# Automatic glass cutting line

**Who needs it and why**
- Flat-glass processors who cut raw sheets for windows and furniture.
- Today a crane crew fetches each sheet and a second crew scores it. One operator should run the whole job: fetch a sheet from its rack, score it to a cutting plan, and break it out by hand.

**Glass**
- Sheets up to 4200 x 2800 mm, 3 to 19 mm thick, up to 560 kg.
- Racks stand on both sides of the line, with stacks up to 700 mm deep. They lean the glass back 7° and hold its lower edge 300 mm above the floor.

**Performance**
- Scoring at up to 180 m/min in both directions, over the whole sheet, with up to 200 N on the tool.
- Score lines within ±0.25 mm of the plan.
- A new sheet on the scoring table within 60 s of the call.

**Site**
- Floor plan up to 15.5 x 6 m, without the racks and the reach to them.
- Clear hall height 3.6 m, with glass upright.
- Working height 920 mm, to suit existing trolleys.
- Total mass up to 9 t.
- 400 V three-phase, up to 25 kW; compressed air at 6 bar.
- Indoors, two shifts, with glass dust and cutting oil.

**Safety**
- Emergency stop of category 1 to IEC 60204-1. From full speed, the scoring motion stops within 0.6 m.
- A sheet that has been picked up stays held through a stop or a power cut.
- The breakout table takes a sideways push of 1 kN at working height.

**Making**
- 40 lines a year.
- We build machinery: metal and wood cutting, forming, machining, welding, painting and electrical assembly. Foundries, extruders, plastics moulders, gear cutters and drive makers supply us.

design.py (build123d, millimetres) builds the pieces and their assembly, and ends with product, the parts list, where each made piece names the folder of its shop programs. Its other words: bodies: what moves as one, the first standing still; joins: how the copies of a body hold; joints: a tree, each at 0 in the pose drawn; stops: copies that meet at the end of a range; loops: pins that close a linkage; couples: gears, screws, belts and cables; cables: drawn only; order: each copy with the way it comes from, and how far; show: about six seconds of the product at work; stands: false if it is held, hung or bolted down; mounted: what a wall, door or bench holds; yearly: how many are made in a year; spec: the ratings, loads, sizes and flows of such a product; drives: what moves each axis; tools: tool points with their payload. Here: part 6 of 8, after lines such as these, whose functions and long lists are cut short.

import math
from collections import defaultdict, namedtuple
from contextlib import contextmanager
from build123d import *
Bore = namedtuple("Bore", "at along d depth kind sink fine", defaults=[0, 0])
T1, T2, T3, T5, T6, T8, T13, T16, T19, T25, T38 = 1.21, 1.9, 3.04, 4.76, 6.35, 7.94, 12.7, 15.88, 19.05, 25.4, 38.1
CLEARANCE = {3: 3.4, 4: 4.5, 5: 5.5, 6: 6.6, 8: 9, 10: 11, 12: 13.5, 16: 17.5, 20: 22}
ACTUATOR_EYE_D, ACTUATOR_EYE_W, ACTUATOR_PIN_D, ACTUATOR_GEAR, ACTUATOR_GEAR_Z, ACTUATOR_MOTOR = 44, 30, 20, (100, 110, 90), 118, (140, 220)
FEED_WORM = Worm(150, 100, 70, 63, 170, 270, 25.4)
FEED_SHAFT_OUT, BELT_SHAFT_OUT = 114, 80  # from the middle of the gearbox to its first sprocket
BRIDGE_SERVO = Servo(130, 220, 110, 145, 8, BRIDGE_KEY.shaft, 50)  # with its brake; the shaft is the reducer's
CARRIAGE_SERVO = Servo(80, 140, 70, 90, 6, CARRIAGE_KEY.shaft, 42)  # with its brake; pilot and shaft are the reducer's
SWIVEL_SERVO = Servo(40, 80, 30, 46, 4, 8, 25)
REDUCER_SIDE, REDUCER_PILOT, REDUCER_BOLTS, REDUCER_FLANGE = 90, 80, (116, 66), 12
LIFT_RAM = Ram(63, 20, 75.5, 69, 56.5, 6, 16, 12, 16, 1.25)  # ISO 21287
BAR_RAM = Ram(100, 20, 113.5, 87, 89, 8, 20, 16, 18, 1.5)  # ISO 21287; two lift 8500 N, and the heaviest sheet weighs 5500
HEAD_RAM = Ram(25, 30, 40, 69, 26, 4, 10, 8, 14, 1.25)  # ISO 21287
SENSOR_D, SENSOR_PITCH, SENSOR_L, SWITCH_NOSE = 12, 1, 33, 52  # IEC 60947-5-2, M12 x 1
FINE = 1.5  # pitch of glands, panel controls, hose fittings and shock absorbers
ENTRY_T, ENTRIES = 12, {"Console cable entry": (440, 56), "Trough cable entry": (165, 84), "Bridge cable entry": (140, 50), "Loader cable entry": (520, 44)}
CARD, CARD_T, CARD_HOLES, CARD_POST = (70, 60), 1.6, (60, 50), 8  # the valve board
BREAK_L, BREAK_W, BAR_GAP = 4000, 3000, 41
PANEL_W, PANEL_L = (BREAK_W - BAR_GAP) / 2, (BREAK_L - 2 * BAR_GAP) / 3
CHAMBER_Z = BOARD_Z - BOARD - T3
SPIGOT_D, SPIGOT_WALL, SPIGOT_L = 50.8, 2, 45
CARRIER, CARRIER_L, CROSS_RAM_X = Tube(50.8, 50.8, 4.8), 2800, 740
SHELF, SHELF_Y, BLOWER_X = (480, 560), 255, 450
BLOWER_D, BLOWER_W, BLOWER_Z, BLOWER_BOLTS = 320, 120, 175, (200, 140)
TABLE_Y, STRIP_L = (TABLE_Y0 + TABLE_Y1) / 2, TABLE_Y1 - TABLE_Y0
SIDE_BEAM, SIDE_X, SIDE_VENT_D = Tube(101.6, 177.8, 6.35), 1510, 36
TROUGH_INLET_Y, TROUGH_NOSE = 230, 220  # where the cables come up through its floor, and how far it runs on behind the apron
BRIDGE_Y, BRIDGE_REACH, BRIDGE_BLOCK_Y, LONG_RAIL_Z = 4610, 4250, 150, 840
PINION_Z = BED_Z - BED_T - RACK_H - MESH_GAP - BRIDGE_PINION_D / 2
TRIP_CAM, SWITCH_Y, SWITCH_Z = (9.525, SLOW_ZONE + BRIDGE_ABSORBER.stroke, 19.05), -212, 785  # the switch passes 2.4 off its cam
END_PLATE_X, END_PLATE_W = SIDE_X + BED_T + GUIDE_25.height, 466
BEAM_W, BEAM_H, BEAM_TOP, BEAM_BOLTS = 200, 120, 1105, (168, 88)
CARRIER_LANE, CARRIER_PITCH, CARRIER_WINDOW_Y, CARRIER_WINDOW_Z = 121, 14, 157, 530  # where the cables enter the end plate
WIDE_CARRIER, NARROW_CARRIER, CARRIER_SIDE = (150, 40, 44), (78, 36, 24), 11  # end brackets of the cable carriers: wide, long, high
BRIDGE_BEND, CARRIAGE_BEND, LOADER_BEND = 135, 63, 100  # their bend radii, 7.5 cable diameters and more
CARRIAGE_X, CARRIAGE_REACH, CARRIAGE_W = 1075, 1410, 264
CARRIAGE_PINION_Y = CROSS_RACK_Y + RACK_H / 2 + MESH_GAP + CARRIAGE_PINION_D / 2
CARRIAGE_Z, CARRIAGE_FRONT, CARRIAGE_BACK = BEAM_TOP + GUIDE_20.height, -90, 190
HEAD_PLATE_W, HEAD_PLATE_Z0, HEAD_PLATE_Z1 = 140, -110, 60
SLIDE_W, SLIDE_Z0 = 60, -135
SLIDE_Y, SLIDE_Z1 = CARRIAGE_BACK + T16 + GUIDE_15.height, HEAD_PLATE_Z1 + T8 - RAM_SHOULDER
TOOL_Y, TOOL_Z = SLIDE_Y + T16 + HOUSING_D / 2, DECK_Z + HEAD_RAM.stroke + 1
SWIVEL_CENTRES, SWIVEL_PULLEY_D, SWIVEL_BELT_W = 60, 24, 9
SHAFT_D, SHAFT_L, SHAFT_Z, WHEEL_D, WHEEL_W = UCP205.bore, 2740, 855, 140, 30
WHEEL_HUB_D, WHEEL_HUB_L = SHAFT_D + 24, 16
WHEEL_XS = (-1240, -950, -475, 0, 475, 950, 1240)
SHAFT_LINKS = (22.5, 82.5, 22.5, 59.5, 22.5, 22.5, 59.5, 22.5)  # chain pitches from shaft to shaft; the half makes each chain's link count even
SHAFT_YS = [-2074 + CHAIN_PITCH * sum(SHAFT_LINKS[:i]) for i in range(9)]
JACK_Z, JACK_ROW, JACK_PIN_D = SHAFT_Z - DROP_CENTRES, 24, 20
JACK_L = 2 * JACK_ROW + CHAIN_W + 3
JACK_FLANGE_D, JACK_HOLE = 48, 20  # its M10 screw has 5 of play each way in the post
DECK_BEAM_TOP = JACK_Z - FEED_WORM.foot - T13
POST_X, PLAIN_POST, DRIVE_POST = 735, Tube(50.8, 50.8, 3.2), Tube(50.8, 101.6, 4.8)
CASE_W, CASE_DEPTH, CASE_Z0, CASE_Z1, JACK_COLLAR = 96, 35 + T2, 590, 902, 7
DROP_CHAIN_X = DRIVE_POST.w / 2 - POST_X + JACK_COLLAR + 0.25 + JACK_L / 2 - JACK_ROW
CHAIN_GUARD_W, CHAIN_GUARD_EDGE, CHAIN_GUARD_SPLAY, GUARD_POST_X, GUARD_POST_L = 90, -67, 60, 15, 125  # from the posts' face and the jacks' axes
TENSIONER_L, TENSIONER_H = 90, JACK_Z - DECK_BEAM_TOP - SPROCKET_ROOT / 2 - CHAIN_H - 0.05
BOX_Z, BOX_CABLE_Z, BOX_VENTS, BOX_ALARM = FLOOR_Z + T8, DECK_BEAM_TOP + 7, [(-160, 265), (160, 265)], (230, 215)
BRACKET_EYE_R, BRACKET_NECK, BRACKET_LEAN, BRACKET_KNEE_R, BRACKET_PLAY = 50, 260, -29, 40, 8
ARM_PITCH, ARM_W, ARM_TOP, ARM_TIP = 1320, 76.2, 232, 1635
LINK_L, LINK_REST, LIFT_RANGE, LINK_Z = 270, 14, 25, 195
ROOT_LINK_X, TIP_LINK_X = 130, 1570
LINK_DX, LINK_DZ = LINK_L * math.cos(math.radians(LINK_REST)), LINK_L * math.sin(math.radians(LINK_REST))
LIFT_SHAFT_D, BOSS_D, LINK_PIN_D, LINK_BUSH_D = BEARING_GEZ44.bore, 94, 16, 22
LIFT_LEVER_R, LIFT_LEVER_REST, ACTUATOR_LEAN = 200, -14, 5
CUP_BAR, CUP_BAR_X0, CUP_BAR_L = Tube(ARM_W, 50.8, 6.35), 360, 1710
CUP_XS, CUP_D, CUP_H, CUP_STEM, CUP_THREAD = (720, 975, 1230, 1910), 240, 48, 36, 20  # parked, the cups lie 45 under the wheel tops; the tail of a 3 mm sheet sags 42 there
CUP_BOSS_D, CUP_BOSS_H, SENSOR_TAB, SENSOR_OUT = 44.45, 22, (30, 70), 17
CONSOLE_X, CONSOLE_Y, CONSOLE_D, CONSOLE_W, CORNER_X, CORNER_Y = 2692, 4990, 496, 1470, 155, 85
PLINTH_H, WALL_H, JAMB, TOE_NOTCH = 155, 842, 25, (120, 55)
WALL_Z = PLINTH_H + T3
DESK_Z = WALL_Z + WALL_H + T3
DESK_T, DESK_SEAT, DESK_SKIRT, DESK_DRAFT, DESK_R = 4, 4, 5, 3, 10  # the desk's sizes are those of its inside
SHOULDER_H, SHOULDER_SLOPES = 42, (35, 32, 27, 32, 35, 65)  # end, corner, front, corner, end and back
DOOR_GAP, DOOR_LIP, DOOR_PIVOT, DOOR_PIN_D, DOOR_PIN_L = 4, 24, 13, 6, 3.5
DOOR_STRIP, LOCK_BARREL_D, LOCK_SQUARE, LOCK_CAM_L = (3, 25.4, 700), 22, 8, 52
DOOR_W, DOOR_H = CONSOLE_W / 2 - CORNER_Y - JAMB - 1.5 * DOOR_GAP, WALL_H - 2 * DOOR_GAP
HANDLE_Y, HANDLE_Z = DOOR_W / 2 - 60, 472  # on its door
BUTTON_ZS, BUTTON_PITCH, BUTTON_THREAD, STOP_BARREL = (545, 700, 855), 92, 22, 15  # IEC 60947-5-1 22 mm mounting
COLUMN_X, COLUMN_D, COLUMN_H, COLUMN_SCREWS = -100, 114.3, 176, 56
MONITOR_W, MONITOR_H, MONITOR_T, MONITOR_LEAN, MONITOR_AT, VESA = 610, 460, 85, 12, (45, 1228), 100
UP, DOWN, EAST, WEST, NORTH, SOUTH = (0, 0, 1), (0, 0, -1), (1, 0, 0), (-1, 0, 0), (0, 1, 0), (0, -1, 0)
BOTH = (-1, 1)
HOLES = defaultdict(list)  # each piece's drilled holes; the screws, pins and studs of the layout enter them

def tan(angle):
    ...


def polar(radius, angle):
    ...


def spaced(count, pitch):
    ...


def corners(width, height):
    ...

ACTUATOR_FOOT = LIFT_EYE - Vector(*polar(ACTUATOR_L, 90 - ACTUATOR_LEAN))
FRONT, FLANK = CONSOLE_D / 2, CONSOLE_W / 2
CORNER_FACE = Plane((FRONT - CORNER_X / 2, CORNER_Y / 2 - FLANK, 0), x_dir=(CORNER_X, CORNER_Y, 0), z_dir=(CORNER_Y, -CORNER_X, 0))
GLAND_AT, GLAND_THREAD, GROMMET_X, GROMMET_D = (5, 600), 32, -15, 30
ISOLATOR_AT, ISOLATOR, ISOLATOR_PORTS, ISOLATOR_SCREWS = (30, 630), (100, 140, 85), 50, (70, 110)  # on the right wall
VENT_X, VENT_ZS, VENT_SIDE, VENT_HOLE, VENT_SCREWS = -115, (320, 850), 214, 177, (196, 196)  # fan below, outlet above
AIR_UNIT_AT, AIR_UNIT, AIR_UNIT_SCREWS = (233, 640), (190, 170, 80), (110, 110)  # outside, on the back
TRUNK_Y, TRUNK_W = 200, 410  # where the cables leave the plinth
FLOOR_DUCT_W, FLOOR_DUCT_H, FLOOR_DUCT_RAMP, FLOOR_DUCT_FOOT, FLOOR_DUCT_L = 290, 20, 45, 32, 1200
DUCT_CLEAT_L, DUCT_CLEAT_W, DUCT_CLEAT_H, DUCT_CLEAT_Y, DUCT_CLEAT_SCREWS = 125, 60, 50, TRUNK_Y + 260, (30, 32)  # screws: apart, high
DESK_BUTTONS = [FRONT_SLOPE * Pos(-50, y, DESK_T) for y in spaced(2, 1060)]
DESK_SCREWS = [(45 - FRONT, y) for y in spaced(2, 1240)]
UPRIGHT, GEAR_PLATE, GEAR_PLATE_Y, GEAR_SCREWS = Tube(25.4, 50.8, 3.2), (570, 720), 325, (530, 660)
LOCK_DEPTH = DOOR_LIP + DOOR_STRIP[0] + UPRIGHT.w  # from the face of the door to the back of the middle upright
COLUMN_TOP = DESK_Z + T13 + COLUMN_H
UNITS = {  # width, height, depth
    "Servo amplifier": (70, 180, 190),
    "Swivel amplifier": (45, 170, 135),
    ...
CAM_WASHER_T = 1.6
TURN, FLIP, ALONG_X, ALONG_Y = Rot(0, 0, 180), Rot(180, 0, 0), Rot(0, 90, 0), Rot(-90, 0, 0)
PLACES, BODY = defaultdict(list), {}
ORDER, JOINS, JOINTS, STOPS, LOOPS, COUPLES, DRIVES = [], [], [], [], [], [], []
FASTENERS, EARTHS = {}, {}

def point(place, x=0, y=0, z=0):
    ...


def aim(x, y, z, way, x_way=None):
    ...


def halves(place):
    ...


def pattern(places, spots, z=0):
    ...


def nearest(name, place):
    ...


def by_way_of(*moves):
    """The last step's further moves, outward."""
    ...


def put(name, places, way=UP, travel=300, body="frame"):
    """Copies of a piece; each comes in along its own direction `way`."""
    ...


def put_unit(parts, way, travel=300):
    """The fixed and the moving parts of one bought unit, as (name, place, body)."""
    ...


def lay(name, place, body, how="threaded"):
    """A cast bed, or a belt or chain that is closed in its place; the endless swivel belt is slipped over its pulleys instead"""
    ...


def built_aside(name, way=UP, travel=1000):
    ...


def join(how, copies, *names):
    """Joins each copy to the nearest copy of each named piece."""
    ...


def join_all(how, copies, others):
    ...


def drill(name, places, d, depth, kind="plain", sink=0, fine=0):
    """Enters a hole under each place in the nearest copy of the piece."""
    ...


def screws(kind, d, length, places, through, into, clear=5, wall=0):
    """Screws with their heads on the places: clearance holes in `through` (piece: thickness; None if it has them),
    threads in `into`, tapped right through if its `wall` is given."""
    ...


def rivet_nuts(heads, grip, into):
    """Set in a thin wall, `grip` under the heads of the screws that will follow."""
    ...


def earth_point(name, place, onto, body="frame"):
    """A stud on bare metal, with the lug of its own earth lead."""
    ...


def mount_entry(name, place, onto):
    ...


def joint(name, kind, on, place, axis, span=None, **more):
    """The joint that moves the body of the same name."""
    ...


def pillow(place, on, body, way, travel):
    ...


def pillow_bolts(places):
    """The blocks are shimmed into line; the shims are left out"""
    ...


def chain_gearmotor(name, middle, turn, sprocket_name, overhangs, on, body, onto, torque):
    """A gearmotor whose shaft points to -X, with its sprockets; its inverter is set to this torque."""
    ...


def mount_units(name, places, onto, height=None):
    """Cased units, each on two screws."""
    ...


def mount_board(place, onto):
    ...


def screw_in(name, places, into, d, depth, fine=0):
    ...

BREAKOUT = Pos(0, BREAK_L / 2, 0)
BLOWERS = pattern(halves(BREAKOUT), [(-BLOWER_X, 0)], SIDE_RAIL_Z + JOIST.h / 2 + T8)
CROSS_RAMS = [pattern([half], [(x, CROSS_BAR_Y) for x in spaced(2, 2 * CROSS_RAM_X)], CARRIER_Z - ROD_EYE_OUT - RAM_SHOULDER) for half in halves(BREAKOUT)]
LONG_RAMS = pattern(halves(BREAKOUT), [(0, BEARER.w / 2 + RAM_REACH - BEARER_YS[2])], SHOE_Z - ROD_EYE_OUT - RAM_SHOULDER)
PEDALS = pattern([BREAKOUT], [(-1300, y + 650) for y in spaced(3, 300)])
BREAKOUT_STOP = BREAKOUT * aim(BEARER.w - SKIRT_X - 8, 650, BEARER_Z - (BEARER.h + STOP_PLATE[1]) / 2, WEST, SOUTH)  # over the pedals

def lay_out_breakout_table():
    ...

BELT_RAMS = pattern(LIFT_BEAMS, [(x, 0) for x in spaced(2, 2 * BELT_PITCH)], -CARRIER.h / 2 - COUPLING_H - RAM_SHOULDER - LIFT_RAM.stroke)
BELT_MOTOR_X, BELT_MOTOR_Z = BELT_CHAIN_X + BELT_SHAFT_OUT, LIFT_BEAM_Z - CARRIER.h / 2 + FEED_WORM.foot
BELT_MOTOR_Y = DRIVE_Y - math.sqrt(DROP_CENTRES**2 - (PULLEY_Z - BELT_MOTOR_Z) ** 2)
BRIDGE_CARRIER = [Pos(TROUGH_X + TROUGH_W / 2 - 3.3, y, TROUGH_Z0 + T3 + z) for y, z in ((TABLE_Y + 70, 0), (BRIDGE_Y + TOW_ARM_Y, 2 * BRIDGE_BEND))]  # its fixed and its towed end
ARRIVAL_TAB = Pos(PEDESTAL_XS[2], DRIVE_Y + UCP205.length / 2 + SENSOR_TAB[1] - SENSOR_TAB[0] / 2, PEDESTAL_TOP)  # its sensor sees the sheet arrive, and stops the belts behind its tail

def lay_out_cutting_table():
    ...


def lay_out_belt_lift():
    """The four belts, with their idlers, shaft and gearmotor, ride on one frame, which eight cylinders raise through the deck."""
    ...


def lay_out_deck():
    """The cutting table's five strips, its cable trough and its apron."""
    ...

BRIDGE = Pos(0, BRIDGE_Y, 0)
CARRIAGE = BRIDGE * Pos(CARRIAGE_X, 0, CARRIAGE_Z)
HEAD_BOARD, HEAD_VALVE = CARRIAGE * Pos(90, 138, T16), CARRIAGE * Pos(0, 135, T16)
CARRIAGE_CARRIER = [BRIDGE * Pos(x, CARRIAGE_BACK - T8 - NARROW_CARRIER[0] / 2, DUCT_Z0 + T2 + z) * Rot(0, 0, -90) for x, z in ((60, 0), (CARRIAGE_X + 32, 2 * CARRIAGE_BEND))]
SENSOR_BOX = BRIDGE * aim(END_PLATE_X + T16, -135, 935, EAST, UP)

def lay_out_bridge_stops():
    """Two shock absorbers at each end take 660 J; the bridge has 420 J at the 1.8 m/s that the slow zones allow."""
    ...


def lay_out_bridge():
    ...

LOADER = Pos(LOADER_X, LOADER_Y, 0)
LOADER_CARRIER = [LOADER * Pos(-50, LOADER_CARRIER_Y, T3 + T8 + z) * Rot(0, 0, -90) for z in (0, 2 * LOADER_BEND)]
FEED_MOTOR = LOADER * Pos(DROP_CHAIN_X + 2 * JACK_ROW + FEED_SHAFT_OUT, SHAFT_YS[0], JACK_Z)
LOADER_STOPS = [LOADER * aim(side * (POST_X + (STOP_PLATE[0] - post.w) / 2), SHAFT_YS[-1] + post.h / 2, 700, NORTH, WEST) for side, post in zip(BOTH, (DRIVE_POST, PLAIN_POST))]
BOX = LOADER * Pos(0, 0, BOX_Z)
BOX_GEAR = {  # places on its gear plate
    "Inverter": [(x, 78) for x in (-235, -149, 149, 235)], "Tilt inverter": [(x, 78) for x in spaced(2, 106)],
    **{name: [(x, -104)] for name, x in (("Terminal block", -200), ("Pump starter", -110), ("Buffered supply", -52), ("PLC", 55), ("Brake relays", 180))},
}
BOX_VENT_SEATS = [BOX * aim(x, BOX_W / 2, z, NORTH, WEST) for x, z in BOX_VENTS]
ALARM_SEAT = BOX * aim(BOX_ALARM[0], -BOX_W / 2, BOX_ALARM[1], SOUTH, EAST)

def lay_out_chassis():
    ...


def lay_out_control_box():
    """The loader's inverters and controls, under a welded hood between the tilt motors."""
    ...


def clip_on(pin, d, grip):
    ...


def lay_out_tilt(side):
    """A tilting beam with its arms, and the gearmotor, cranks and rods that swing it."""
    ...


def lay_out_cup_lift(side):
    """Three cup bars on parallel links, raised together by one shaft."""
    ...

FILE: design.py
def lay_out_jacks():
    """The gearmotor stands under the first wheel shaft; level chains run on from it along a row of jack sprockets, under a guard."""
    chains = {SHAFT_LINKS[0]: "Short chain", SHAFT_LINKS[3]: "Middle chain", SHAFT_LINKS[1]: "Long chain"}
    posts, sprockets, runs = LOADER * Pos(DRIVE_POST.w / 2 - POST_X, 0, JACK_Z), [], []
    for i, (start, y, links) in enumerate(zip(SHAFT_YS, SHAFT_YS[1:], SHAFT_LINKS), 2):
        body, face, row = f"jack {i}", posts * Pos(0, y, 0) * ALONG_X, DROP_CHAIN_X + (2 - i % 2) * JACK_ROW
        back, seat = face * FLIP * Pos(0, 0, DRIVE_POST.w), LOADER * Pos(DROP_CHAIN_X + JACK_ROW, y, JACK_Z) * ALONG_X
        drill("Drive post", [face], JACK_HOLE, DRIVE_POST.w + 1)
        pin, = put("Jack pin", [face * Pos(0, 0, JACK_COLLAR)], WEST, 400, "travel")
        put("Jack washer", [back], UP, 30, "travel")
        screws("Cap screw", 10, 80, [back * Pos(0, 0, T6)], {None: T6 + DRIVE_POST.w}, "Jack pin")
        sprockets += put("Jack sprocket", [seat], UP, 80, body)
        clip_on(pin, JACK_PIN_D, JACK_L + 0.5)
        mount_units("Chain tensioner", [LOADER * Pos(row, start + 155, DECK_BEAM_TOP)], "Deck beam", TENSIONER_L)
        joint(body, "hinge", "travel", seat, UP)
        runs.append((chains[links], LOADER * aim(row, start, JACK_Z, EAST, NORTH)))
    overhangs = [FEED_SHAFT_OUT, FEED_SHAFT_OUT + 2 * JACK_ROW]
    first, under_shaft = chain_gearmotor("Feed gearmotor", FEED_MOTOR, 90, "Sprocket", overhangs, "travel", "feed", "Feed motor pad", 60)
    for driver, driven, run in zip([first, *sprockets], sprockets, runs):
        COUPLES.append({"follows": BODY[driven], "drive": BODY[driver], "between": [driven, driver], "belt": lay(*run, "travel")})
    for name, end, ys in zip(("Front chain guard", "Rear chain guard"), BOTH, (SHAFT_YS[:4], SHAFT_YS[4:8])):
        feet = pattern([posts], [(GUARD_POST_X, y + 100) for y in ys], DECK_BEAM_TOP - JACK_Z)
        screw_in("Guard post", feet, "Deck beam", 6, 10)
        put(name, [posts], UP, 205, "travel")
        by_way_of((CHAIN_GUARD_SPLAY + 5, 0, 100), (0, 0, 300))
        screws("Button screw", 6, 12, pattern(feet, [(0, 0)], GUARD_POST_L + T1), {name: T1}, "Guard post")
    return [under_shaft, *sprockets]


def lay_out_wheel_deck(sprockets):
    """Nine wheel shafts; a drop chain rises to each from the sprocket under it."""
    for i, (y, below) in enumerate(zip(SHAFT_YS, sprockets), 1):
        body, shaft = f"wheels {i}", LOADER * Pos(0, y, SHAFT_Z)
        case = LOADER * Pos(DRIVE_POST.w / 2 - POST_X + CASE_DEPTH, y, CASE_Z0) * TURN
        heads = [case * aim(0, 0, z, WEST) for z in (50, 170)]
        screw_in("Case post", pattern(heads, [(0, 0)], -CASE_DEPTH), "Drive post", 6, 10)
        by_way_of((0, -30, 0), (0, 0, 400))
        with built_aside(body):
            put("Wheel shaft", [shaft], body=body)
            for x in sorted([*WHEEL_XS, -POST_X, POST_X, DROP_CHAIN_X]):
                if x in WHEEL_XS:
                    put("Conveyor wheel", [shaft * Pos(x, 0, 0) * ALONG_X * FLIP], DOWN, SHAFT_L, body)
                elif x == DROP_CHAIN_X:
                    top = join("press", put("Sprocket", [shaft * Pos(x, 0, 0) * ALONG_X], UP, SHAFT_L, body), "Wheel shaft")
                    put("Chain case", [case], WEST, SHAFT_L, "travel")
                else:
                    join("press", pillow(shaft * Pos(x, 0, 0) * Rot(0, 0, -90), "travel", body, NORTH, SHAFT_L), "Wheel shaft")
            screws("Set screw", 6, 12, pattern([shaft], [(x - (WHEEL_W + WHEEL_HUB_L) / 2, 0) for x in WHEEL_XS], WHEEL_HUB_D / 2), {}, "Conveyor wheel")
        pillow_bolts([shaft * Pos(x, 0, 0) * Rot(0, 0, -90) for x in (-POST_X, POST_X)])
        drop = lay("Drop chain", LOADER * aim(DROP_CHAIN_X, y, JACK_Z, EAST, UP), "travel")
        screws("Button screw", 6, 12, heads, {"Chain case": T2}, "Case post")
        by_way_of((0, -30, 0), (0, 0, 400))
        joint(body, "hinge", "travel", shaft, EAST)
        COUPLES.append({"follows": body, "drive": BODY[below], "between": [*top, below], "belt": drop})
    mount_units("Stop station", pattern(LOADER_STOPS, [(0, 0)], T6), "Stop plate")


CONSOLE = Pos(CONSOLE_X, CONSOLE_Y, 0)
DESK = CONSOLE * Pos(0, 0, DESK_Z)
AISLE = [Vector(CONSOLE_X - FRONT - 60, CONSOLE_Y + TRUNK_Y), Vector(SIDE_X, TABLE_Y - 350)]  # the middle of the cables' way across it
GEAR_FACE = CONSOLE * aim(T2 + UPRIGHT.w + T6 - FRONT, 0, WALL_Z + WALL_H / 2, EAST, NORTH)
GEAR = {  # places on the gear plates
    "Swivel amplifier": [(130, 200)], "Servo amplifier": [(x, 200) for x in (230, 330, 430)], "Computer": [(-400, 200)], "Power supply": [(-190, 200)], "Safety relay": [(-80, 200)],
    "Main breaker": [(-400, -130)], "Contactor": [(x, -130) for x in (-244, -186, -128, -70)], "Inverter": [(480, -130)],
}
CONSOLE_BOARD = GEAR_FACE * Pos(85, -60, 0)
ISOLATOR_SEAT = CONSOLE * aim(ISOLATOR_AT[0], FLANK, ISOLATOR_AT[1], NORTH, WEST)
VENT_SEATS = [CONSOLE * aim(VENT_X, FLANK, z, NORTH, WEST) for z in VENT_ZS]
AIR_UNIT_SEAT = CONSOLE * aim(-FRONT, *AIR_UNIT_AT, WEST, SOUTH)
MONITOR = CONSOLE * Pos(MONITOR_AT[0], 0, MONITOR_AT[1]) * Rot(0, -MONITOR_LEAN, 0)
HINGES = pattern([CONSOLE], [(FRONT - DOOR_PIVOT, side * (DOOR_GAP / 2 + DOOR_W - DOOR_PIVOT)) for side in BOTH])
CONTROLS = {name: [CONSOLE * CORNER_FACE.location * Pos(u, z, 0) for z in BUTTON_ZS] for name, u in zip(("Push button", "Selector switch"), spaced(2, BUTTON_PITCH))}


def lay_out_floor_duct():
    way, cleat = (AISLE[1] - AISLE[0]).normalized(), CONSOLE * aim(-FRONT, DUCT_CLEAT_Y, FLOOR_DUCT_H + T3, UP, WEST)
    heads = [cleat * aim(T3, y, DUCT_CLEAT_SCREWS[1], EAST) for y in spaced(2, DUCT_CLEAT_SCREWS[0])]
    rivet_nuts(heads, T3, "Plinth back")
    with built_aside("floor duct", UP, 40):
        duct = put("Floor duct", [aim(*AISLE[0] + 40 * way, UP, tuple(way))])
        join_all("weld", put("Duct cleat", [cleat]), duct)
    by_way_of((0, 900, 0))
    screws("Button screw", 6, 16, heads, {"Duct cleat": T3}, "Rivet nut")


def lay_out_console():
    plinth = put("Plinth", [CONSOLE])
    plinth = plinth + join_all("weld", put("Plinth back", [CONSOLE * Pos(-FRONT, 0, 0)]), plinth)
    floor = join_all("weld", put("Console floor", [CONSOLE * Pos(0, 0, PLINTH_H)]), plinth)
    walls = [join_all("weld", put(f"{side} console wall", [CONSOLE * Pos(0, 0, WALL_Z)]), floor)[0] for side in ("Left", "Right")]
    walls += join_all("weld", put("Console back", [CONSOLE * Pos(-FRONT, 0, WALL_Z)], WEST), walls + floor)
    posts = [(T2 + UPRIGHT.w / 2 - FRONT, side * GEAR_PLATE_Y + y) for side in BOTH for y in spaced(2, GEAR_SCREWS[0])] + [(FRONT - LOCK_DEPTH + UPRIGHT.w / 2, 0)]
    walls += join_all("weld", put("Console upright", pattern([CONSOLE], posts, WALL_Z + WALL_H / 2), UP, 1000), floor)
    join_all("weld", put("Console roof", [CONSOLE * Pos(0, 0, DESK_Z - T3)]), walls)
    pins, pads = (pattern(HINGES, [(0, 0)], z) for z in (DESK_Z, PLINTH_H - T8))
    join("weld", put("Door pivot", pins, DOWN, 20), "Console roof")
    join("weld", put("Pivot pad", pads, DOWN), "Console floor")
    drill("Console roof", pins, 8, T3 + 1)
    drill("Console floor", pattern(HINGES, [(0, 0)], WALL_Z), CLEARANCE[8], T3 + 1)
    drill("Pivot pad", [pad * FLIP for pad in pads], 8, T8 + 3, "tapped")
    earth_point("console", CONSOLE * aim(-80, -480, WALL_Z, UP, WEST), "Console floor")
    for name, seat, spots, wall in (("Main isolator", ISOLATOR_SEAT, ISOLATOR_SCREWS, "Right console wall"), ("Filter fan", VENT_SEATS[0], VENT_SCREWS, "Right console wall"),
                                    ("Outlet filter", VENT_SEATS[1], VENT_SCREWS, "Right console wall"), ("Air service unit", AIR_UNIT_SEAT, AIR_UNIT_SCREWS, "Console back")):
        put(name, [seat])
        screws("Cap screw", 4, 8, pattern([seat * FLIP], corners(*spots), T2), {wall: T2}, name)
    for side, name in zip(BOTH, ("Left gear plate", "Right gear plate")):
        middle = GEAR_FACE * Pos(side * GEAR_PLATE_Y, 0, 0)
        rivet_nuts(heads := pattern([middle], corners(*GEAR_SCREWS)), T6, "Console upright")
        put(name, [Pos(*point(middle, z=-T6))], EAST, CONSOLE_D)
        screws("Button screw", 6, 20, heads, {name: T6}, "Rivet nut")
    for name, spots in GEAR.items():
        mount_units(name, pattern([GEAR_FACE], spots), "Left gear plate" if spots[0][0] < 0 else "Right gear plate")
    mount_entry("Console cable entry", CONSOLE * aim(-FRONT, TRUNK_Y, ENTRIES["Console cable entry"][1] / 2, WEST, NORTH), "Plinth back")
    lay_out_floor_duct()
    put("Mains gland", [CONSOLE * Pos(*GLAND_AT, PLINTH_H) * FLIP], UP, 40)
    put("Gland nut", [CONSOLE * Pos(*GLAND_AT, WALL_Z) * FLIP], DOWN, 40)
    mount_board(CONSOLE_BOARD, "Right gear plate")
    for name, seats in CONTROLS.items():
        put(name, seats)
        put("Button nut", pattern(seats, [(0, 0)], -T2), DOWN, 45)
        by_way_of((0, 250, 0), (400, 0, 0))
    column, buttons = DESK * Pos(COLUMN_X, 0, 0), [DESK * seat for seat in DESK_BUTTONS]
    rivet_nuts(posts := pattern([DESK], DESK_SCREWS), 0, "Console roof")
    put("Desk post", posts)
    with built_aside("desk with its stop buttons", UP, 100):
        shell = put("Desk", [DESK])
        drill("Desk", buttons, BUTTON_THREAD + 0.5, DESK_T + 1)
        put("Stop button", buttons)
        put("Button nut", pattern(buttons, [(0, 0)], -DESK_T), DOWN, 60)
    join("glue", shell, "Console roof")  # with an elastic adhesive
    drill("Desk", knobs := pattern(posts, [(0, 0)], SHOULDER_H + DESK_T), CLEARANCE[8], DESK_T + 1)
    drill("Desk post", pattern(posts, [(0, 0)], SHOULDER_H), 6, 15, "tapped")
    put("Desk screw", knobs)
    with built_aside("monitor post"):
        put("Column flange", [column])
        join("weld", put("Monitor column", [column * Pos(0, 0, T13)]), "Column flange")
        join("weld", put("Monitor bracket", [column * Pos(0, 0, T13 + COLUMN_H)]), "Monitor column")
        put("Grommet", [column * Pos(GROMMET_X, 0, T13 + COLUMN_H + T6 / 2)], UP, 30)
    screws("Cap screw", 8, 16, pattern([column * FLIP], corners(COLUMN_SCREWS, COLUMN_SCREWS), T3), {"Console roof": T3}, "Column flange", wall=T13)
    by_way_of((0, -200, 0), (CONSOLE_D, 0, 0))
    put_unit([("Monitor", MONITOR, "frame"), ("Screen", MONITOR, "frame")], EAST)
    screws("Cap screw", 4, 12, pattern([MONITOR * aim(-MONITOR_T - T6, 0, MONITOR_H / 2, WEST, NORTH)], corners(VESA, VESA)), {"Monitor bracket": T6}, "Monitor")


def lay_out_doors():
    """Each door is lifted onto its upper pin and stands on a pivot screw, which is reached through the plinth's notch."""
    for side, name, body, hinge in zip(BOTH, ("Plain door", "Handle door"), ("left door", "right door"), HINGES):
        door = CONSOLE * Pos(FRONT, side * (DOOR_W + DOOR_GAP) / 2, WALL_Z + DOOR_GAP) * TURN
        handle = door * aim(0, HANDLE_Y, HANDLE_Z, WEST, NORTH)
        with built_aside(body, DOWN, DOOR_PIN_L + 0.2):
            put(name, [door], body=body)
            earth_point(body, door * aim(T2, side * (50 - DOOR_W / 2), 640, EAST, DOWN), name, body)
            if side < 0:
                join("weld", put("Door strip", [door * Pos(DOOR_LIP + DOOR_STRIP[0] / 2, -(DOOR_W + DOOR_GAP) / 2, DOOR_H / 2)], EAST, body=body), name)
            else:
                lock = put_unit([("Door handle", handle, body), ("Lock spindle", handle, "lock")], UP)
                screws("Cap screw", 4, 8, pattern([handle * FLIP], [(0, y) for y in spaced(2, 96)], T2), {name: T2}, "Door handle")
        by_way_of((300, 0, 0))
        drill(name, [hinge * Pos(0, 0, WALL_Z + DOOR_GAP) * FLIP, hinge * Pos(0, 0, WALL_Z + DOOR_GAP + DOOR_H)], DOOR_PIN_D + 0.2, T2 + 1)
        put("Door foot pivot", [hinge * Pos(0, 0, PLINTH_H - T8) * FLIP], UP, 30)
    for name, depth in (("Lock cam", T5), ("Cam washer", T5 + CAM_WASHER_T)):
        put(name, [handle * Pos(0, 0, -LOCK_DEPTH - depth)], DOWN, FRONT - LOCK_DEPTH, "lock")
        by_way_of((0, 0, -DESK_Z))
    screws("Button screw", 6, 12, [handle * FLIP * Pos(0, 0, LOCK_DEPTH + T5 + CAM_WASHER_T)], {None: CAM_WASHER_T}, "Lock spindle")
    joint("right door", "hinge", "frame", HINGES[1] * Pos(0, 0, WALL_Z), UP, (0, 105), after={"lock": 90}, holds_by=["Lock cam-1", nearest("Console upright", handle)])
    joint("lock", "hinge", "right door", handle, UP, (0, 90), holds_by=lock)
    joint("left door", "hinge", "frame", HINGES[0] * Pos(0, 0, WALL_Z), DOWN, (0, 105), after={"lock": 90, "right door": 105}, holds_by=["Door strip-1", "Handle door-1"])


# Pivot holes, reamed
BAR_MIDDLE, STACK_SENSOR_X, BAR_PORT_X = CUP_BAR_X0 + CUP_BAR_L / 2, CUP_XS[2] + CUP_D / 2 + 100, CUP_BAR_X0 + 80
HOLES["Arm cheek"] = [Bore((TIP_LINK_X, T6 / 2, LINK_Z), SOUTH, LINK_BUSH_D, T6 + 3, "reamed")]
HOLES["Root link"] = [Bore((LINK_L, T19 / 2, 0), SOUTH, LINK_PIN_D, T19 + 3, "reamed")]
HOLES["Tip link"] = [Bore((x, T19 / 2, 0), SOUTH, LINK_PIN_D, T19 + 3, "reamed") for x in (0, LINK_L)]
HOLES["Lift lever"] = [Bore((LIFT_LEVER_R, T19 / 2, 0), SOUTH, ACTUATOR_PIN_D, T19 + 3, "reamed")]
HOLES["Actuator lug"] = [Bore((ACTUATOR_FOOT.X, T19 / 2, ACTUATOR_FOOT.Y), SOUTH, ACTUATOR_PIN_D, T19 + 3, "reamed")]
# Holes that hold the piece on the mill
HOLES["Crank"] = [Bore((x, T25 / 2, 0), SOUTH, CLEARANCE[6], T25 + 1, "plain") for x in (85, 150)]
HOLES["Tilt lever"] = [Bore((x, T25 / 2, z), SOUTH, CLEARANCE[6], T25 + 1, "plain") for x, z in ((-180, -138), (0, -145))]
HOLES["Tilt bracket"] = [Bore((x, T25 / 2, z), SOUTH, CLEARANCE[6], T25 + 1, "plain") for x, z in (polar(r, BRACKET_LEAN) for r in (70, BRACKET_NECK))]
for plate in ("Inner fork plate", "Outer fork plate"):
    HOLES[plate] = [Bore((x, T19 / 2, -70), SOUTH, CLEARANCE[6], T19 + 1, "plain") for x in (-50, 110)]
# The threads for cups and hose; the cup bar's pivot and air holes
HOLES["Cup boss"] = [Bore((0, 0, CUP_BOSS_H / 2), DOWN, CUP_THREAD, CUP_BOSS_H + 5, "tapped")]
HOLES["Cup bar"] = [
    *[Bore((x + LINK_DX - BAR_MIDDLE, ARM_W / 2, 0), SOUTH, LINK_BUSH_D, ARM_W + 3, "reamed") for x in (ROOT_LINK_X, TIP_LINK_X)],
    *[Bore((x - BAR_MIDDLE, 0, CUP_BAR.h / 2), DOWN, 10, T8, "plain") for x in CUP_XS],
    Bore((BAR_PORT_X - BAR_MIDDLE, ARM_W / 2, 0), SOUTH, 12, 12, "tapped", fine=FINE),
]

lay_out_cutting_table()
lay_out_belt_lift()
lay_out_deck()
lay_out_bridge_stops()
lay_out_bridge()
lay_out_chassis()

lay_out_control_box()
DROP_SPROCKETS = lay_out_jacks()
lay_out_tilt("near")
lay_out_cup_lift("near")
lay_out_tilt("far")
lay_out_wheel_deck(DROP_SPROCKETS)
lay_out_cup_lift("far")
lay_out_breakout_table()
lay_out_console()
lay_out_doors()


# ---------------------------------------------------------------- Cables and hoses

CABLES = []
POWER, SIGNAL, AIR, VACUUM = (12, "black rubber"), (6, "grey plastic"), (8, "black plastic"), (10, "black plastic")
MULTICORE, LEAD, MAINS, BLOWN_AIR = (8, "grey plastic"), (4, "black rubber"), (21, "black rubber"), (50, "black plastic")
EARTH, SMALL_HOSE = (5, "#7fae2a plastic"), (4, "black plastic")
RISER_X = END_PLATE_X + 62
LOOP_HANGER, LOOP_X, LOOP_Z, LOOP_L = (385, -215), 280, -170, 590
BOW_X, BOW_DROP = 225, 15  # hose and lead rise beside the lift shaft and follow the root link to their cup bar, so that the lift does not stretch them
# A carrier's bend rolls half as far as its axis moves, and stays in its trough
BRIDGE_LOOP = (BRIDGE_CARRIER, WIDE_CARRIER, BRIDGE_BEND, 2215)
CARRIAGE_LOOP = (CARRIAGE_CARRIER, NARROW_CARRIER, CARRIAGE_BEND, 240)
LOADER_LOOP = (LOADER_CARRIER, NARROW_CARRIER, LOADER_BEND, 590)


def cable(kind, *route):
    """The route is body names and corner points; each corner is rounded to four diameters, or to its fourth number."""
    d, stations, radii, body = kind[0], [], [], "frame"
    for item in route:
        if isinstance(item, str):
            body = item
        else:
            stations.append((body, Vector(*item[:3])))
            radii.append(item[3] if len(item) > 3 else min(4 * d, 175))
    ways = [(b - a).normalized() for (_, a), (_, b) in zip(stations, stations[1:])]
    through = []
    for (body, corner), radius, before, after in zip(stations, radii, [ways[0], *ways], [*ways, ways[-1]]):
        setback = radius * tan(before.get_angle(after) / 2)
        for spot, way in ((corner - before * setback, before), (corner + after * setback, after)):
            if not through or math.dist(through[-1][1], tuple(spot)) > 1:
                through.append([body, [round(v, 1) for v in spot], [round(v, 4) for v in way]])
    CABLES.append({"d": d, "finish": kind[1], "through": through})
    for name, (width, height) in ENTRIES.items():  # a grommet of its size in each entry frame that it passes
        local = [Vector(point(PLACES[name][0].inverse(), *corner)) for _, corner in stations]
        for a, b in zip(local, local[1:]):
            if a.Z * b.Z < 0 and all(abs(p.X) < width / 2 and abs(p.Y) < height / 2 for p in (a, b)):
                drill(name, [PLACES[name][0] * Pos(a.X, a.Y, ENTRY_T)], d, ENTRY_T + 1)


def via(place, *points):
    return [point(place, *p) for p in points]


def to_lug(name, lead=60):
    return via(EARTHS[name], (lead, 0, 0), (0, 0, 0))


def carrier_loop(ends, size, radius, reach, across, body):
    """The corners of a cable carrier's bend, whose middle lies `reach` from its fixed end."""
    low, high = via(ends[0], *[(across, -reach - radius, size[2] / 2 + z) for z in (0, 2 * radius)])
    return [(*low, radius), (*high, radius), body]


def carrier_bands(ends, size, radius, reach, on, body):
    for across in spaced(2, size[0] - CARRIER_SIDE):
        start, end = (point(place, across, -size[1] / 2, size[2] / 2) for place in ends)
        cable((CARRIER_SIDE, "black plastic"), on, start, *carrier_loop(ends, size, radius, reach, across, body), end)


def front_of(name, i=0, x=0, y=0):
    """A socket on the front of a unit, on the gear plate."""
    u, v = GEAR[name][i]
    return u + x, v + y, UNITS[name][2]


def under(name, i=0, x=0):
    u, v = GEAR[name][i]
    return u + x, v - UNITS[name][1] / 2, UNITS[name][2] - 25


def wire_console():
    def jumper(kind, a, b, out):
        cable(kind, *via(GEAR_FACE, a, (*a[:2], out), (*b[:2], out), b))

    def to_unit(kind, socket, out, *route):
        cable(kind, *route, *via(GEAR_FACE, (*socket[:2], out), socket))

    inlet, outlet = (via(ISOLATOR_SEAT, (x, 0, GLAND_AT[1] - FLANK), (x, 0, 0)) for x in spaced(2, -ISOLATOR_PORTS))
    cable(MAINS, point(CONSOLE, *GLAND_AT), *inlet)
    x, y, z = point(GEAR_FACE, *front_of("Main breaker", 0, -20))
    cable(MAINS, outlet[1], (outlet[1][0], y, outlet[1][2]), (outlet[1][0], y, z), (x, y, z))
    for kind, socket in ((SIGNAL, under("Computer", 0, 80)), (MULTICORE, under("Safety relay"))):  # the plant's network, and its light barrier
        x, y, z = point(GEAR_FACE, *socket)
        cable(kind, (x, y, z), (x, y, z - 70), (CONSOLE_X - 15, y, z - 70), (CONSOLE_X - 15, y, 0))
    to_unit(LEAD, front_of("Power supply", 0, -15, 30), 280, *via(VENT_SEATS[0], (-83, 0, -90), (-83, 0, -190)))
    inlet = point(AIR_UNIT_SEAT, 0, -AIR_UNIT[1] / 2, AIR_UNIT[2] / 2)
    cable((12, AIR[1]), (*inlet[:2], 0), inlet)
    for i, y in enumerate(spaced(4, 20)):
        jumper(POWER, front_of("Main breaker", 0, 55, y), front_of("Contactor", i, 0, y), 175)
        coil = front_of("Safety relay", 0, 12 * i - 30, -40) if i > 1 else front_of("Computer", 0, 30 + 20 * i, -70)
        jumper(LEAD, coil, front_of("Contactor", i, -20, 72), 140)
    cable(EARTH, point(GEAR_FACE, *(bar := under("Main breaker", 0, -80))), (*point(GEAR_FACE, *bar)[:2], point(EARTHS["console"])[2]), point(EARTHS["console"]))
    for side, body in zip(BOTH, ("left door", "right door")):
        x, y, z = point(GEAR_FACE, *front_of("Main breaker", 0, -60, 20 * side))
        hinge = CONSOLE_X + FRONT - 60, point(EARTHS[body])[1]
        cable(EARTH, (x, y, z), (CONSOLE_X + 110, y, z), (CONSOLE_X + 110, hinge[1], z), (*hinge, z), (*hinge, z + 70), body, *to_lug(body))
    jumper(SIGNAL, front_of("Main breaker", 0, 20, 30), front_of("Power supply", 0, 0, -45), 160)
    bus, stop = front_of("Computer", 0, 90, 60), front_of("Safety relay", 0, 0, 20)
    for i, unit in enumerate([("Swivel amplifier", 0), *[("Servo amplifier", n) for n in range(3)], ("Inverter", 0)]):
        jumper(POWER, front_of("Contactor", 2, 16, 60 - 28 * i), front_of(*unit, 0, -60), 250)
        jumper(SIGNAL, bus, front_of(*unit, -15, 60), 225)
        jumper(LEAD, stop, front_of(*unit, -15, 20), 215)
        bus, stop = front_of(*unit, 15, 60), front_of(*unit, 15, 20)
    jumper(SIGNAL, front_of("Power supply", 0, -15, 0), front_of("Computer", 0, 90, 0), 145)
    jumper(SIGNAL, front_of("Power supply", 0, 15, 0), front_of("Safety relay"), 145)
    jumper(LEAD, front_of("Safety relay", 0, 0, -40), front_of("Contactor", 2, -20, 75), 140)
    x, y, top = point(GEAR_FACE.inverse() * CONSOLE_BOARD, 0, 20, CARD_POST + CARD_T + 10)
    jumper(SIGNAL, front_of("Power supply", 0, 15, -25), (x - 16, y, top), 180)
    jumper(SIGNAL, front_of("Computer", 0, 90, -60), (x + 10, y, top), 195)
    for i, seat in enumerate([*CONTROLS["Push button"], *CONTROLS["Selector switch"]]):
        to_unit(LEAD, front_of("Computer", 0, 20 * (i // 3) - 100, 40 * (i % 3) - 40), 150, *via(seat, (0, 0, -40), (0, 0, -130)))
    for side, seat in zip(BOTH, DESK_BUTTONS):
        to_unit(SIGNAL, front_of("Safety relay", 0, 6 * side, 40), 300, *via(DESK * seat, (0, 0, -STOP_BARREL), (0, 0, -120)))
    plug = via(MONITOR * Pos(-MONITOR_T, 110, 90), (0, 0, 0), (-50, 0, 0))
    to_unit(MULTICORE, front_of("Computer", 0, 0, 70), 150, *plug, *via(CONSOLE * Pos(COLUMN_X + GROMMET_X, 0, 0), (0, 0, COLUMN_TOP + 45), (0, 0, DESK_Z - 60)))


def trunk(lane, socket):
    """From the gear plate down through the plinth, and over the floor to the cutting table."""
    x, y, z = point(GEAR_FACE, *socket)
    exit_y, table_y = (end.Y + 22 * (lane - 5) for end in AISLE)
    gather = [(x, y, 90), (x, exit_y, 90), (CONSOLE_X - FRONT + 35, exit_y, 7)] if abs(y - exit_y) > 100 else [(x, y, 270), (x, exit_y, 110), (x, exit_y, 7)]
    return [(x, y, z), *gather, (AISLE[0].X, exit_y, 7), (AISLE[1].X, table_y, 7)], table_y


def air_trunk(lane):
    """From the service unit down to the floor, and on with the cables."""
    route, table_y = trunk(lane, (0, 0, 0))
    return [(*route[-2][:2], AIR_UNIT_AT[1] - AIR_UNIT[1] / 2), *route[-2:]], table_y


def wire_breakout_table():
    for lane, (blower, x) in enumerate(zip(BLOWERS[::-1], (0, -25))):
        route, y = trunk(lane, under("Contactor", lane))
        plug = via(blower, (0, -340, 50), (0, -340, BLOWER_Z), (0, -170, BLOWER_Z))
        cable(POWER, *route, (x, y, 7), (x, plug[0][1], 7), (x, *plug[0][1:]), *plug)
    (route, y), lug = trunk(-2, under("Main breaker", 0, 72)), to_lug("breakout table")
    cable(EARTH, *route, (lug[0][0], y, 7), (*lug[0][:2], 7), *lug)
    island = PLACES["Valve island"][1]
    socket = front_of("Safety relay", 0, 0, -20)
    route, y = trunk(-3, (*socket[:2], 190))
    plug = via(BREAKOUT_STOP, (24, -point(BREAKOUT_STOP)[2] + 7, 35), (24, -UNITS["Stop station"][1] / 2, 35))
    cable(SIGNAL, point(GEAR_FACE, *socket), *route, (-1120, y, 7), (-1120, BREAK_L - 500, 7), (plug[0][0], BREAK_L - 500, 7), *plug)
    (route, y), plug = trunk(-4, under("Computer", 0, 103)), point(ARRIVAL_TAB, z=-SENSOR_L)
    x = plug[0] + 60
    cable(LEAD, *route, (x, y, 7), (x, plug[1], 7), (x, plug[1], plug[2] - 260), "belt lift", (*plug[:2], plug[2] - 60), plug)
    for lane, kind, (route, y), z in ((2, MULTICORE, trunk(2, point(GEAR_FACE.inverse() * CONSOLE_BOARD, -10, -26, 15)), 25), (3, AIR, air_trunk(3), 50)):
        foot = point(island, 0, -210 - z)
        cable(kind, *route, (-25 * lane, y, 7), (-25 * lane, foot[1], 7), (*foot[:2], 7), *via(island, (0, -210 - z, z), (0, -70, z)))
    for i, pedal in enumerate(PEDALS):
        foot = point(island, -140, 20 * i)
        cable(SIGNAL, *via(pedal, (75, 0, 8), (330 + 60 * i, 0, 8)), (*foot[:2], 8), *via(island, (-140, 20 * i, 35), (-35, 20 * i, 35)))
    for ram in [*CROSS_RAMS[0], *CROSS_RAMS[1], *LONG_RAMS]:
        x, y, z = point(ram, z=-BAR_RAM.length)
        way, lane = math.copysign(1, y - BREAK_L / 2), 12 * x / CROSS_RAM_X - 12
        route = via(island, (lane, 40 * way, 70), (lane, 40 * way, 115), (lane, 120 + 400 * way, 115))
        cable(AIR, *route, (x, y, route[-1][2]), (x, y, z))
    spigot_x, spigot_y, spigot_z = (PANEL_W + BAR_GAP) / 2, PANEL_L + BAR_GAP, CHAMBER_Z - SPIGOT_L
    for half in halves(BREAKOUT):
        outlet = BLOWER_D / 2 + 40 - BLOWER_X
        for z, *plan in ((637, (outlet, 170), (-100, 170), (spigot_x, 0)), (584, (outlet, 200), (0, 200), (spigot_x, spigot_y)),
                         (531, (outlet, 140), (-60, 140), (-60, -500), (spigot_x, -spigot_y))):
            cable(BLOWN_AIR, *via(half, *[(*p, z) for p in plan], (*plan[-1], spigot_z)))


def wire_cutting_table():
    x, y, z = point(PLACES["Valve island"][0])
    for kind, (route, turn), rise in ((MULTICORE, trunk(9, point(GEAR_FACE.inverse() * CONSOLE_BOARD, 15, -26, 15)), 25), (AIR, air_trunk(10), 50)):
        cable(kind, *route, (x + 110 + rise, turn, 7), (x + 110 + rise, y, 7), (x + 110 + rise, y, z + rise), (x + 70, y, z + rise))
    for ram, offset in zip(BELT_RAMS, spaced(len(BELT_RAMS), 8.5)):
        port, lane = point(ram, z=-LIFT_RAM.length), y + offset
        cable(AIR, (x - 70, lane, z + 35), (x - 140, lane, z + 35), (x - 140, lane, port[2] - 40), (*port[:2], port[2] - 40), port)
    (route, _), lug = trunk(-1, under("Main breaker", 0, 82)), to_lug("cutting table")
    cable(EARTH, *route, (*lug[0][:2], 7), *lug)
    route, turn = trunk(11, under("Inverter"))
    cowl = BELT_MOTOR_Y - 320, BELT_MOTOR_Z + FEED_WORM.rise
    plug = BELT_MOTOR_X + FEED_WORM.motor_d / 2
    cable(POWER, *route, (x + 185, turn, 7), (x + 185, cowl[0], 7), (plug + 300, cowl[0], 7), (plug + 300, cowl[0], 380), "belt lift", (plug + 70, cowl[0], 400), (plug + 70, *cowl), (plug, *cowl))


def up_the_bridge(lane):
    """Up into the trough, through the cable carrier, and through the end plate into the near cover."""
    across, y, inlet = 16 * (lane - 3), BRIDGE_Y + CARRIER_LANE + CARRIER_PITCH * lane, TABLE_Y + TROUGH_INLET_Y
    x, _, low = point(BRIDGE_CARRIER[0], -across, 0, WIDE_CARRIER[2] / 2)
    return [(x, inlet, 7), (x, inlet, low + 18, 36), (x, inlet - 120, low), *carrier_loop(*BRIDGE_LOOP, -across, "bridge"), (x, y, CARRIER_WINDOW_Z), (RISER_X, y, CARRIER_WINDOW_Z)], y


def along_the_bridge(lane):
    """On through the duct and its carrier, and out beside the head plate."""
    route, y = up_the_bridge(lane)
    (_, middle, low), (*_, high) = (point(end, z=NARROW_CARRIER[2] / 2) for end in CARRIAGE_CARRIER)
    x = 121 - 13 * lane
    return [*route, (RISER_X, y, low), *carrier_loop(*CARRIAGE_LOOP, middle - y, "carriage"), (CARRIAGE_X + x, y, high)], x, high - CARRIAGE_Z


def wire_bridge():
    def feed(lane, socket):
        route, y = trunk(lane, socket)
        return route[:-1] + [(SIDE_X + 60, y - 40, 7)]

    carrier_bands(*BRIDGE_LOOP, "frame", "bridge")
    carrier_bands(*CARRIAGE_LOOP, "bridge", "carriage")
    island, terminal = PLACES["Valve island"][0], T16 + CARD_POST + CARD_T + 10
    board, shelf = point(CARRIAGE.inverse() * HEAD_BOARD), HEAD_PLATE_Z1 + T8
    route, x, z = along_the_bridge(0)
    cable(AIR, *via(island, (-25, -70, 35), (-25, -280, 35), (-25, -280, 7 - point(island)[2])), (point(island, 0, -280)[0], TABLE_Y + TROUGH_INLET_Y, 7),
          *route, *via(CARRIAGE, (x, 230, z), (x, 230, 70), (x, 135, 70), (25, 135, 70)))
    route, x, z = along_the_bridge(1)
    cable(MULTICORE, *feed(4, under("Computer", 0, 110)), *route, *via(CARRIAGE, (x, 240, z), (x, 240, 95), (board[0], 158, 95), (board[0], 158, terminal)))
    route, x, z = along_the_bridge(2)
    motor = TOOL_Y + SWIVEL_CENTRES, SLIDE_Z0 + 15
    cable(MULTICORE, *feed(5, under("Swivel amplifier")), *route, point(CARRIAGE, x, motor[0], z), "stroke", *via(CARRIAGE, (x, *motor), (SWIVEL_SERVO.flange / 2, *motor)))
    route, x, z = along_the_bridge(3)
    motor = CARRIAGE_PINION_Y, 112
    cable(MULTICORE, *feed(6, under("Servo amplifier", 0)), *route, *via(CARRIAGE, (x, 265, z), (x, 265, motor[1]), (x, *motor), (CARRIAGE_SERVO.flange / 2, *motor)))
    cap, middle = PINION_Z + REDUCER_SIDE / 2 + 70 + BRIDGE_SERVO.length, BEAM_TOP - BEAM_H / 2
    route, y = up_the_bridge(4)
    cable(POWER, *feed(7, under("Servo amplifier", 1)), *route, (RISER_X, y, 800), (RISER_X + 50, y, 920), (RISER_X + 50, y, cap + 60), (RISER_X + 50, BRIDGE_Y, cap + 60), (RISER_X + 50, BRIDGE_Y, cap))
    route, y = up_the_bridge(5)
    cable(POWER, *feed(8, under("Servo amplifier", 2)), *route, (RISER_X, y, middle), *via(BRIDGE, (RISER_X, 16, middle), (-RISER_X - 30, 16, middle), (-RISER_X - 30, 16, cap)))
    route, y = up_the_bridge(6)
    cable(SIGNAL, *feed(4.5, under("Computer", 0, 118)), *route, (RISER_X, y, middle + 30), *via(SENSOR_BOX, (140, 0, 15), (25, 0, 15)))
    (route, y), lug = up_the_bridge(-0.75), to_lug("bridge")
    cable(EARTH, *feed(3.5, under("Main breaker", 0, 92)), *route, (RISER_X, y, lug[0][2]), *lug)
    switches = [PLACES[name][end] for end in (0, 1) for name in ("Proximity switch", "Carriage switch")]
    sockets = [via(SENSOR_BOX, (0, v, 85), (0, v, 30)) for v in (30, -30, 10, -10)]
    for i, (switch, socket) in enumerate(zip(switches, sockets)):
        over_servo = via(BRIDGE, (-RISER_X, -SWITCH_Y, middle + 60)) * (i == 2)
        through = over_servo + via(BRIDGE, *[(side * RISER_X, -4 - 6 * i, middle) for side in BOTH]) * (i > 1)
        cable(LEAD, "bridge", *via(switch, (0, 0, SENSOR_L), (0, 0, 75)), *through, *socket)
    for dx, *route in ((-15, (75, 120, 56), (25, 120, 56)), (5, (95, 120, 160), (-48, 248, 175), (-48, 248, shelf + 75))):
        cable(LEAD, "carriage", *via(CARRIAGE, (board[0] + dx, 120, terminal), *route))
    sensor = via(PLACES["Glass sensor"][1], (0, 0, SENSOR_L + 40), (0, 0, SENSOR_L))
    cable(LEAD, "carriage", *via(CARRIAGE, (board[0] + 15, 120, terminal), (board[0] + 15, 120, 130), (60, 340, 130)), "stroke", *sensor)
    ram_y = SLIDE_Y + T16 / 2 - HEAD_RAM.side / 2
    cable(SMALL_HOSE, "carriage", *via(CARRIAGE, (0, 135, T16 + 70), (0, 135, shelf + 60), (0, ram_y, shelf + 60)))
    cable(SMALL_HOSE, "carriage", *via(CARRIAGE, (0, 135 + UNITS["Pressure valve"][0] / 2, shelf + 10), (0, ram_y, shelf + 10)))
    oil = via(PLACES["Oil cup"][0], (0, 0, -T8), (0, 0, -60), (-60, 20, -100))
    cable(SMALL_HOSE, "carriage", *oil, "stroke", *via(PLACES["Oil nozzle"][0], (108, 0, 4), (4.6, 0, 4)))


def box_socket(name, i=0, x=0, y=0):
    u, v = BOX_GEAR[name][i]
    return u + x, v + y, UNITS[name][2]


def out_of_box(socket, turn):
    """Up from a unit, and out through the entry frame as far as this Y."""
    x, y, z = socket
    return via(LOADER, (x, y, BOX_Z + z), (x, y, BOX_CABLE_Z), (x, turn, BOX_CABLE_Z))


def wire_control_box():
    def jumper(kind, a, b, out):
        cable(kind, "travel", *via(BOX, a, (*a[:2], out), (*b[:2], out), b))

    bus, stop = box_socket("PLC", 0, -55, 35), box_socket("Terminal block", 0, -45, 0)
    for i, unit in enumerate(sorted([(name, i) for name in ("Inverter", "Tilt inverter") for i in range(len(BOX_GEAR[name]))], key=lambda unit: box_socket(*unit))):
        jumper(POWER, box_socket("Terminal block", 0, 16 * i - 40, 20), box_socket(*unit, 0, 0), 225)
        jumper(SIGNAL, bus, box_socket(*unit, -15, -25), 195)
        jumper(LEAD, stop, box_socket(*unit, -15, 12), 185)
        if i:  # the feed motor has no brake
            jumper(LEAD, box_socket("Brake relays", 0, 14 * i - 42, 25), box_socket(*unit, 20, -65), 185)
        bus, stop = box_socket(*unit, 15, -25), box_socket(*unit, 15, 12)
    jumper(POWER, box_socket("Terminal block", 0, -40, -20), box_socket("Pump starter", 0, 0, -35), 165)
    jumper(SIGNAL, box_socket("Terminal block", 0, 20, -20), box_socket("Buffered supply", 0, -10, -20), 150)
    jumper(SIGNAL, box_socket("Terminal block", 0, 45, -20), box_socket("PLC", 0, -20, -20), 175)
    jumper(SIGNAL, box_socket("Buffered supply", 0, 10, -38), box_socket("PLC", 0, -40, -38), 145)
    jumper(LEAD, box_socket("PLC", 0, -40, 22), box_socket("Pump starter", 0, 10, 22), 140)
    jumper(MULTICORE, box_socket("PLC", 0, 40, -30), box_socket("Brake relays", 0, 0, -30), 115)
    for seat, plug, socket in ((ALARM_SEAT, (0, 0, -40), box_socket("PLC", 0, 58, 20)), (BOX_VENT_SEATS[0], (-83, 0, -90), box_socket("Buffered supply", 0, -15, 40))):
        start, corner = via(seat * Pos(*plug), (0, 0, 0), (0, 0, -40))
        cable(LEAD, "travel", start, corner, (*point(BOX, *socket)[:2], corner[2]), point(BOX, *socket))
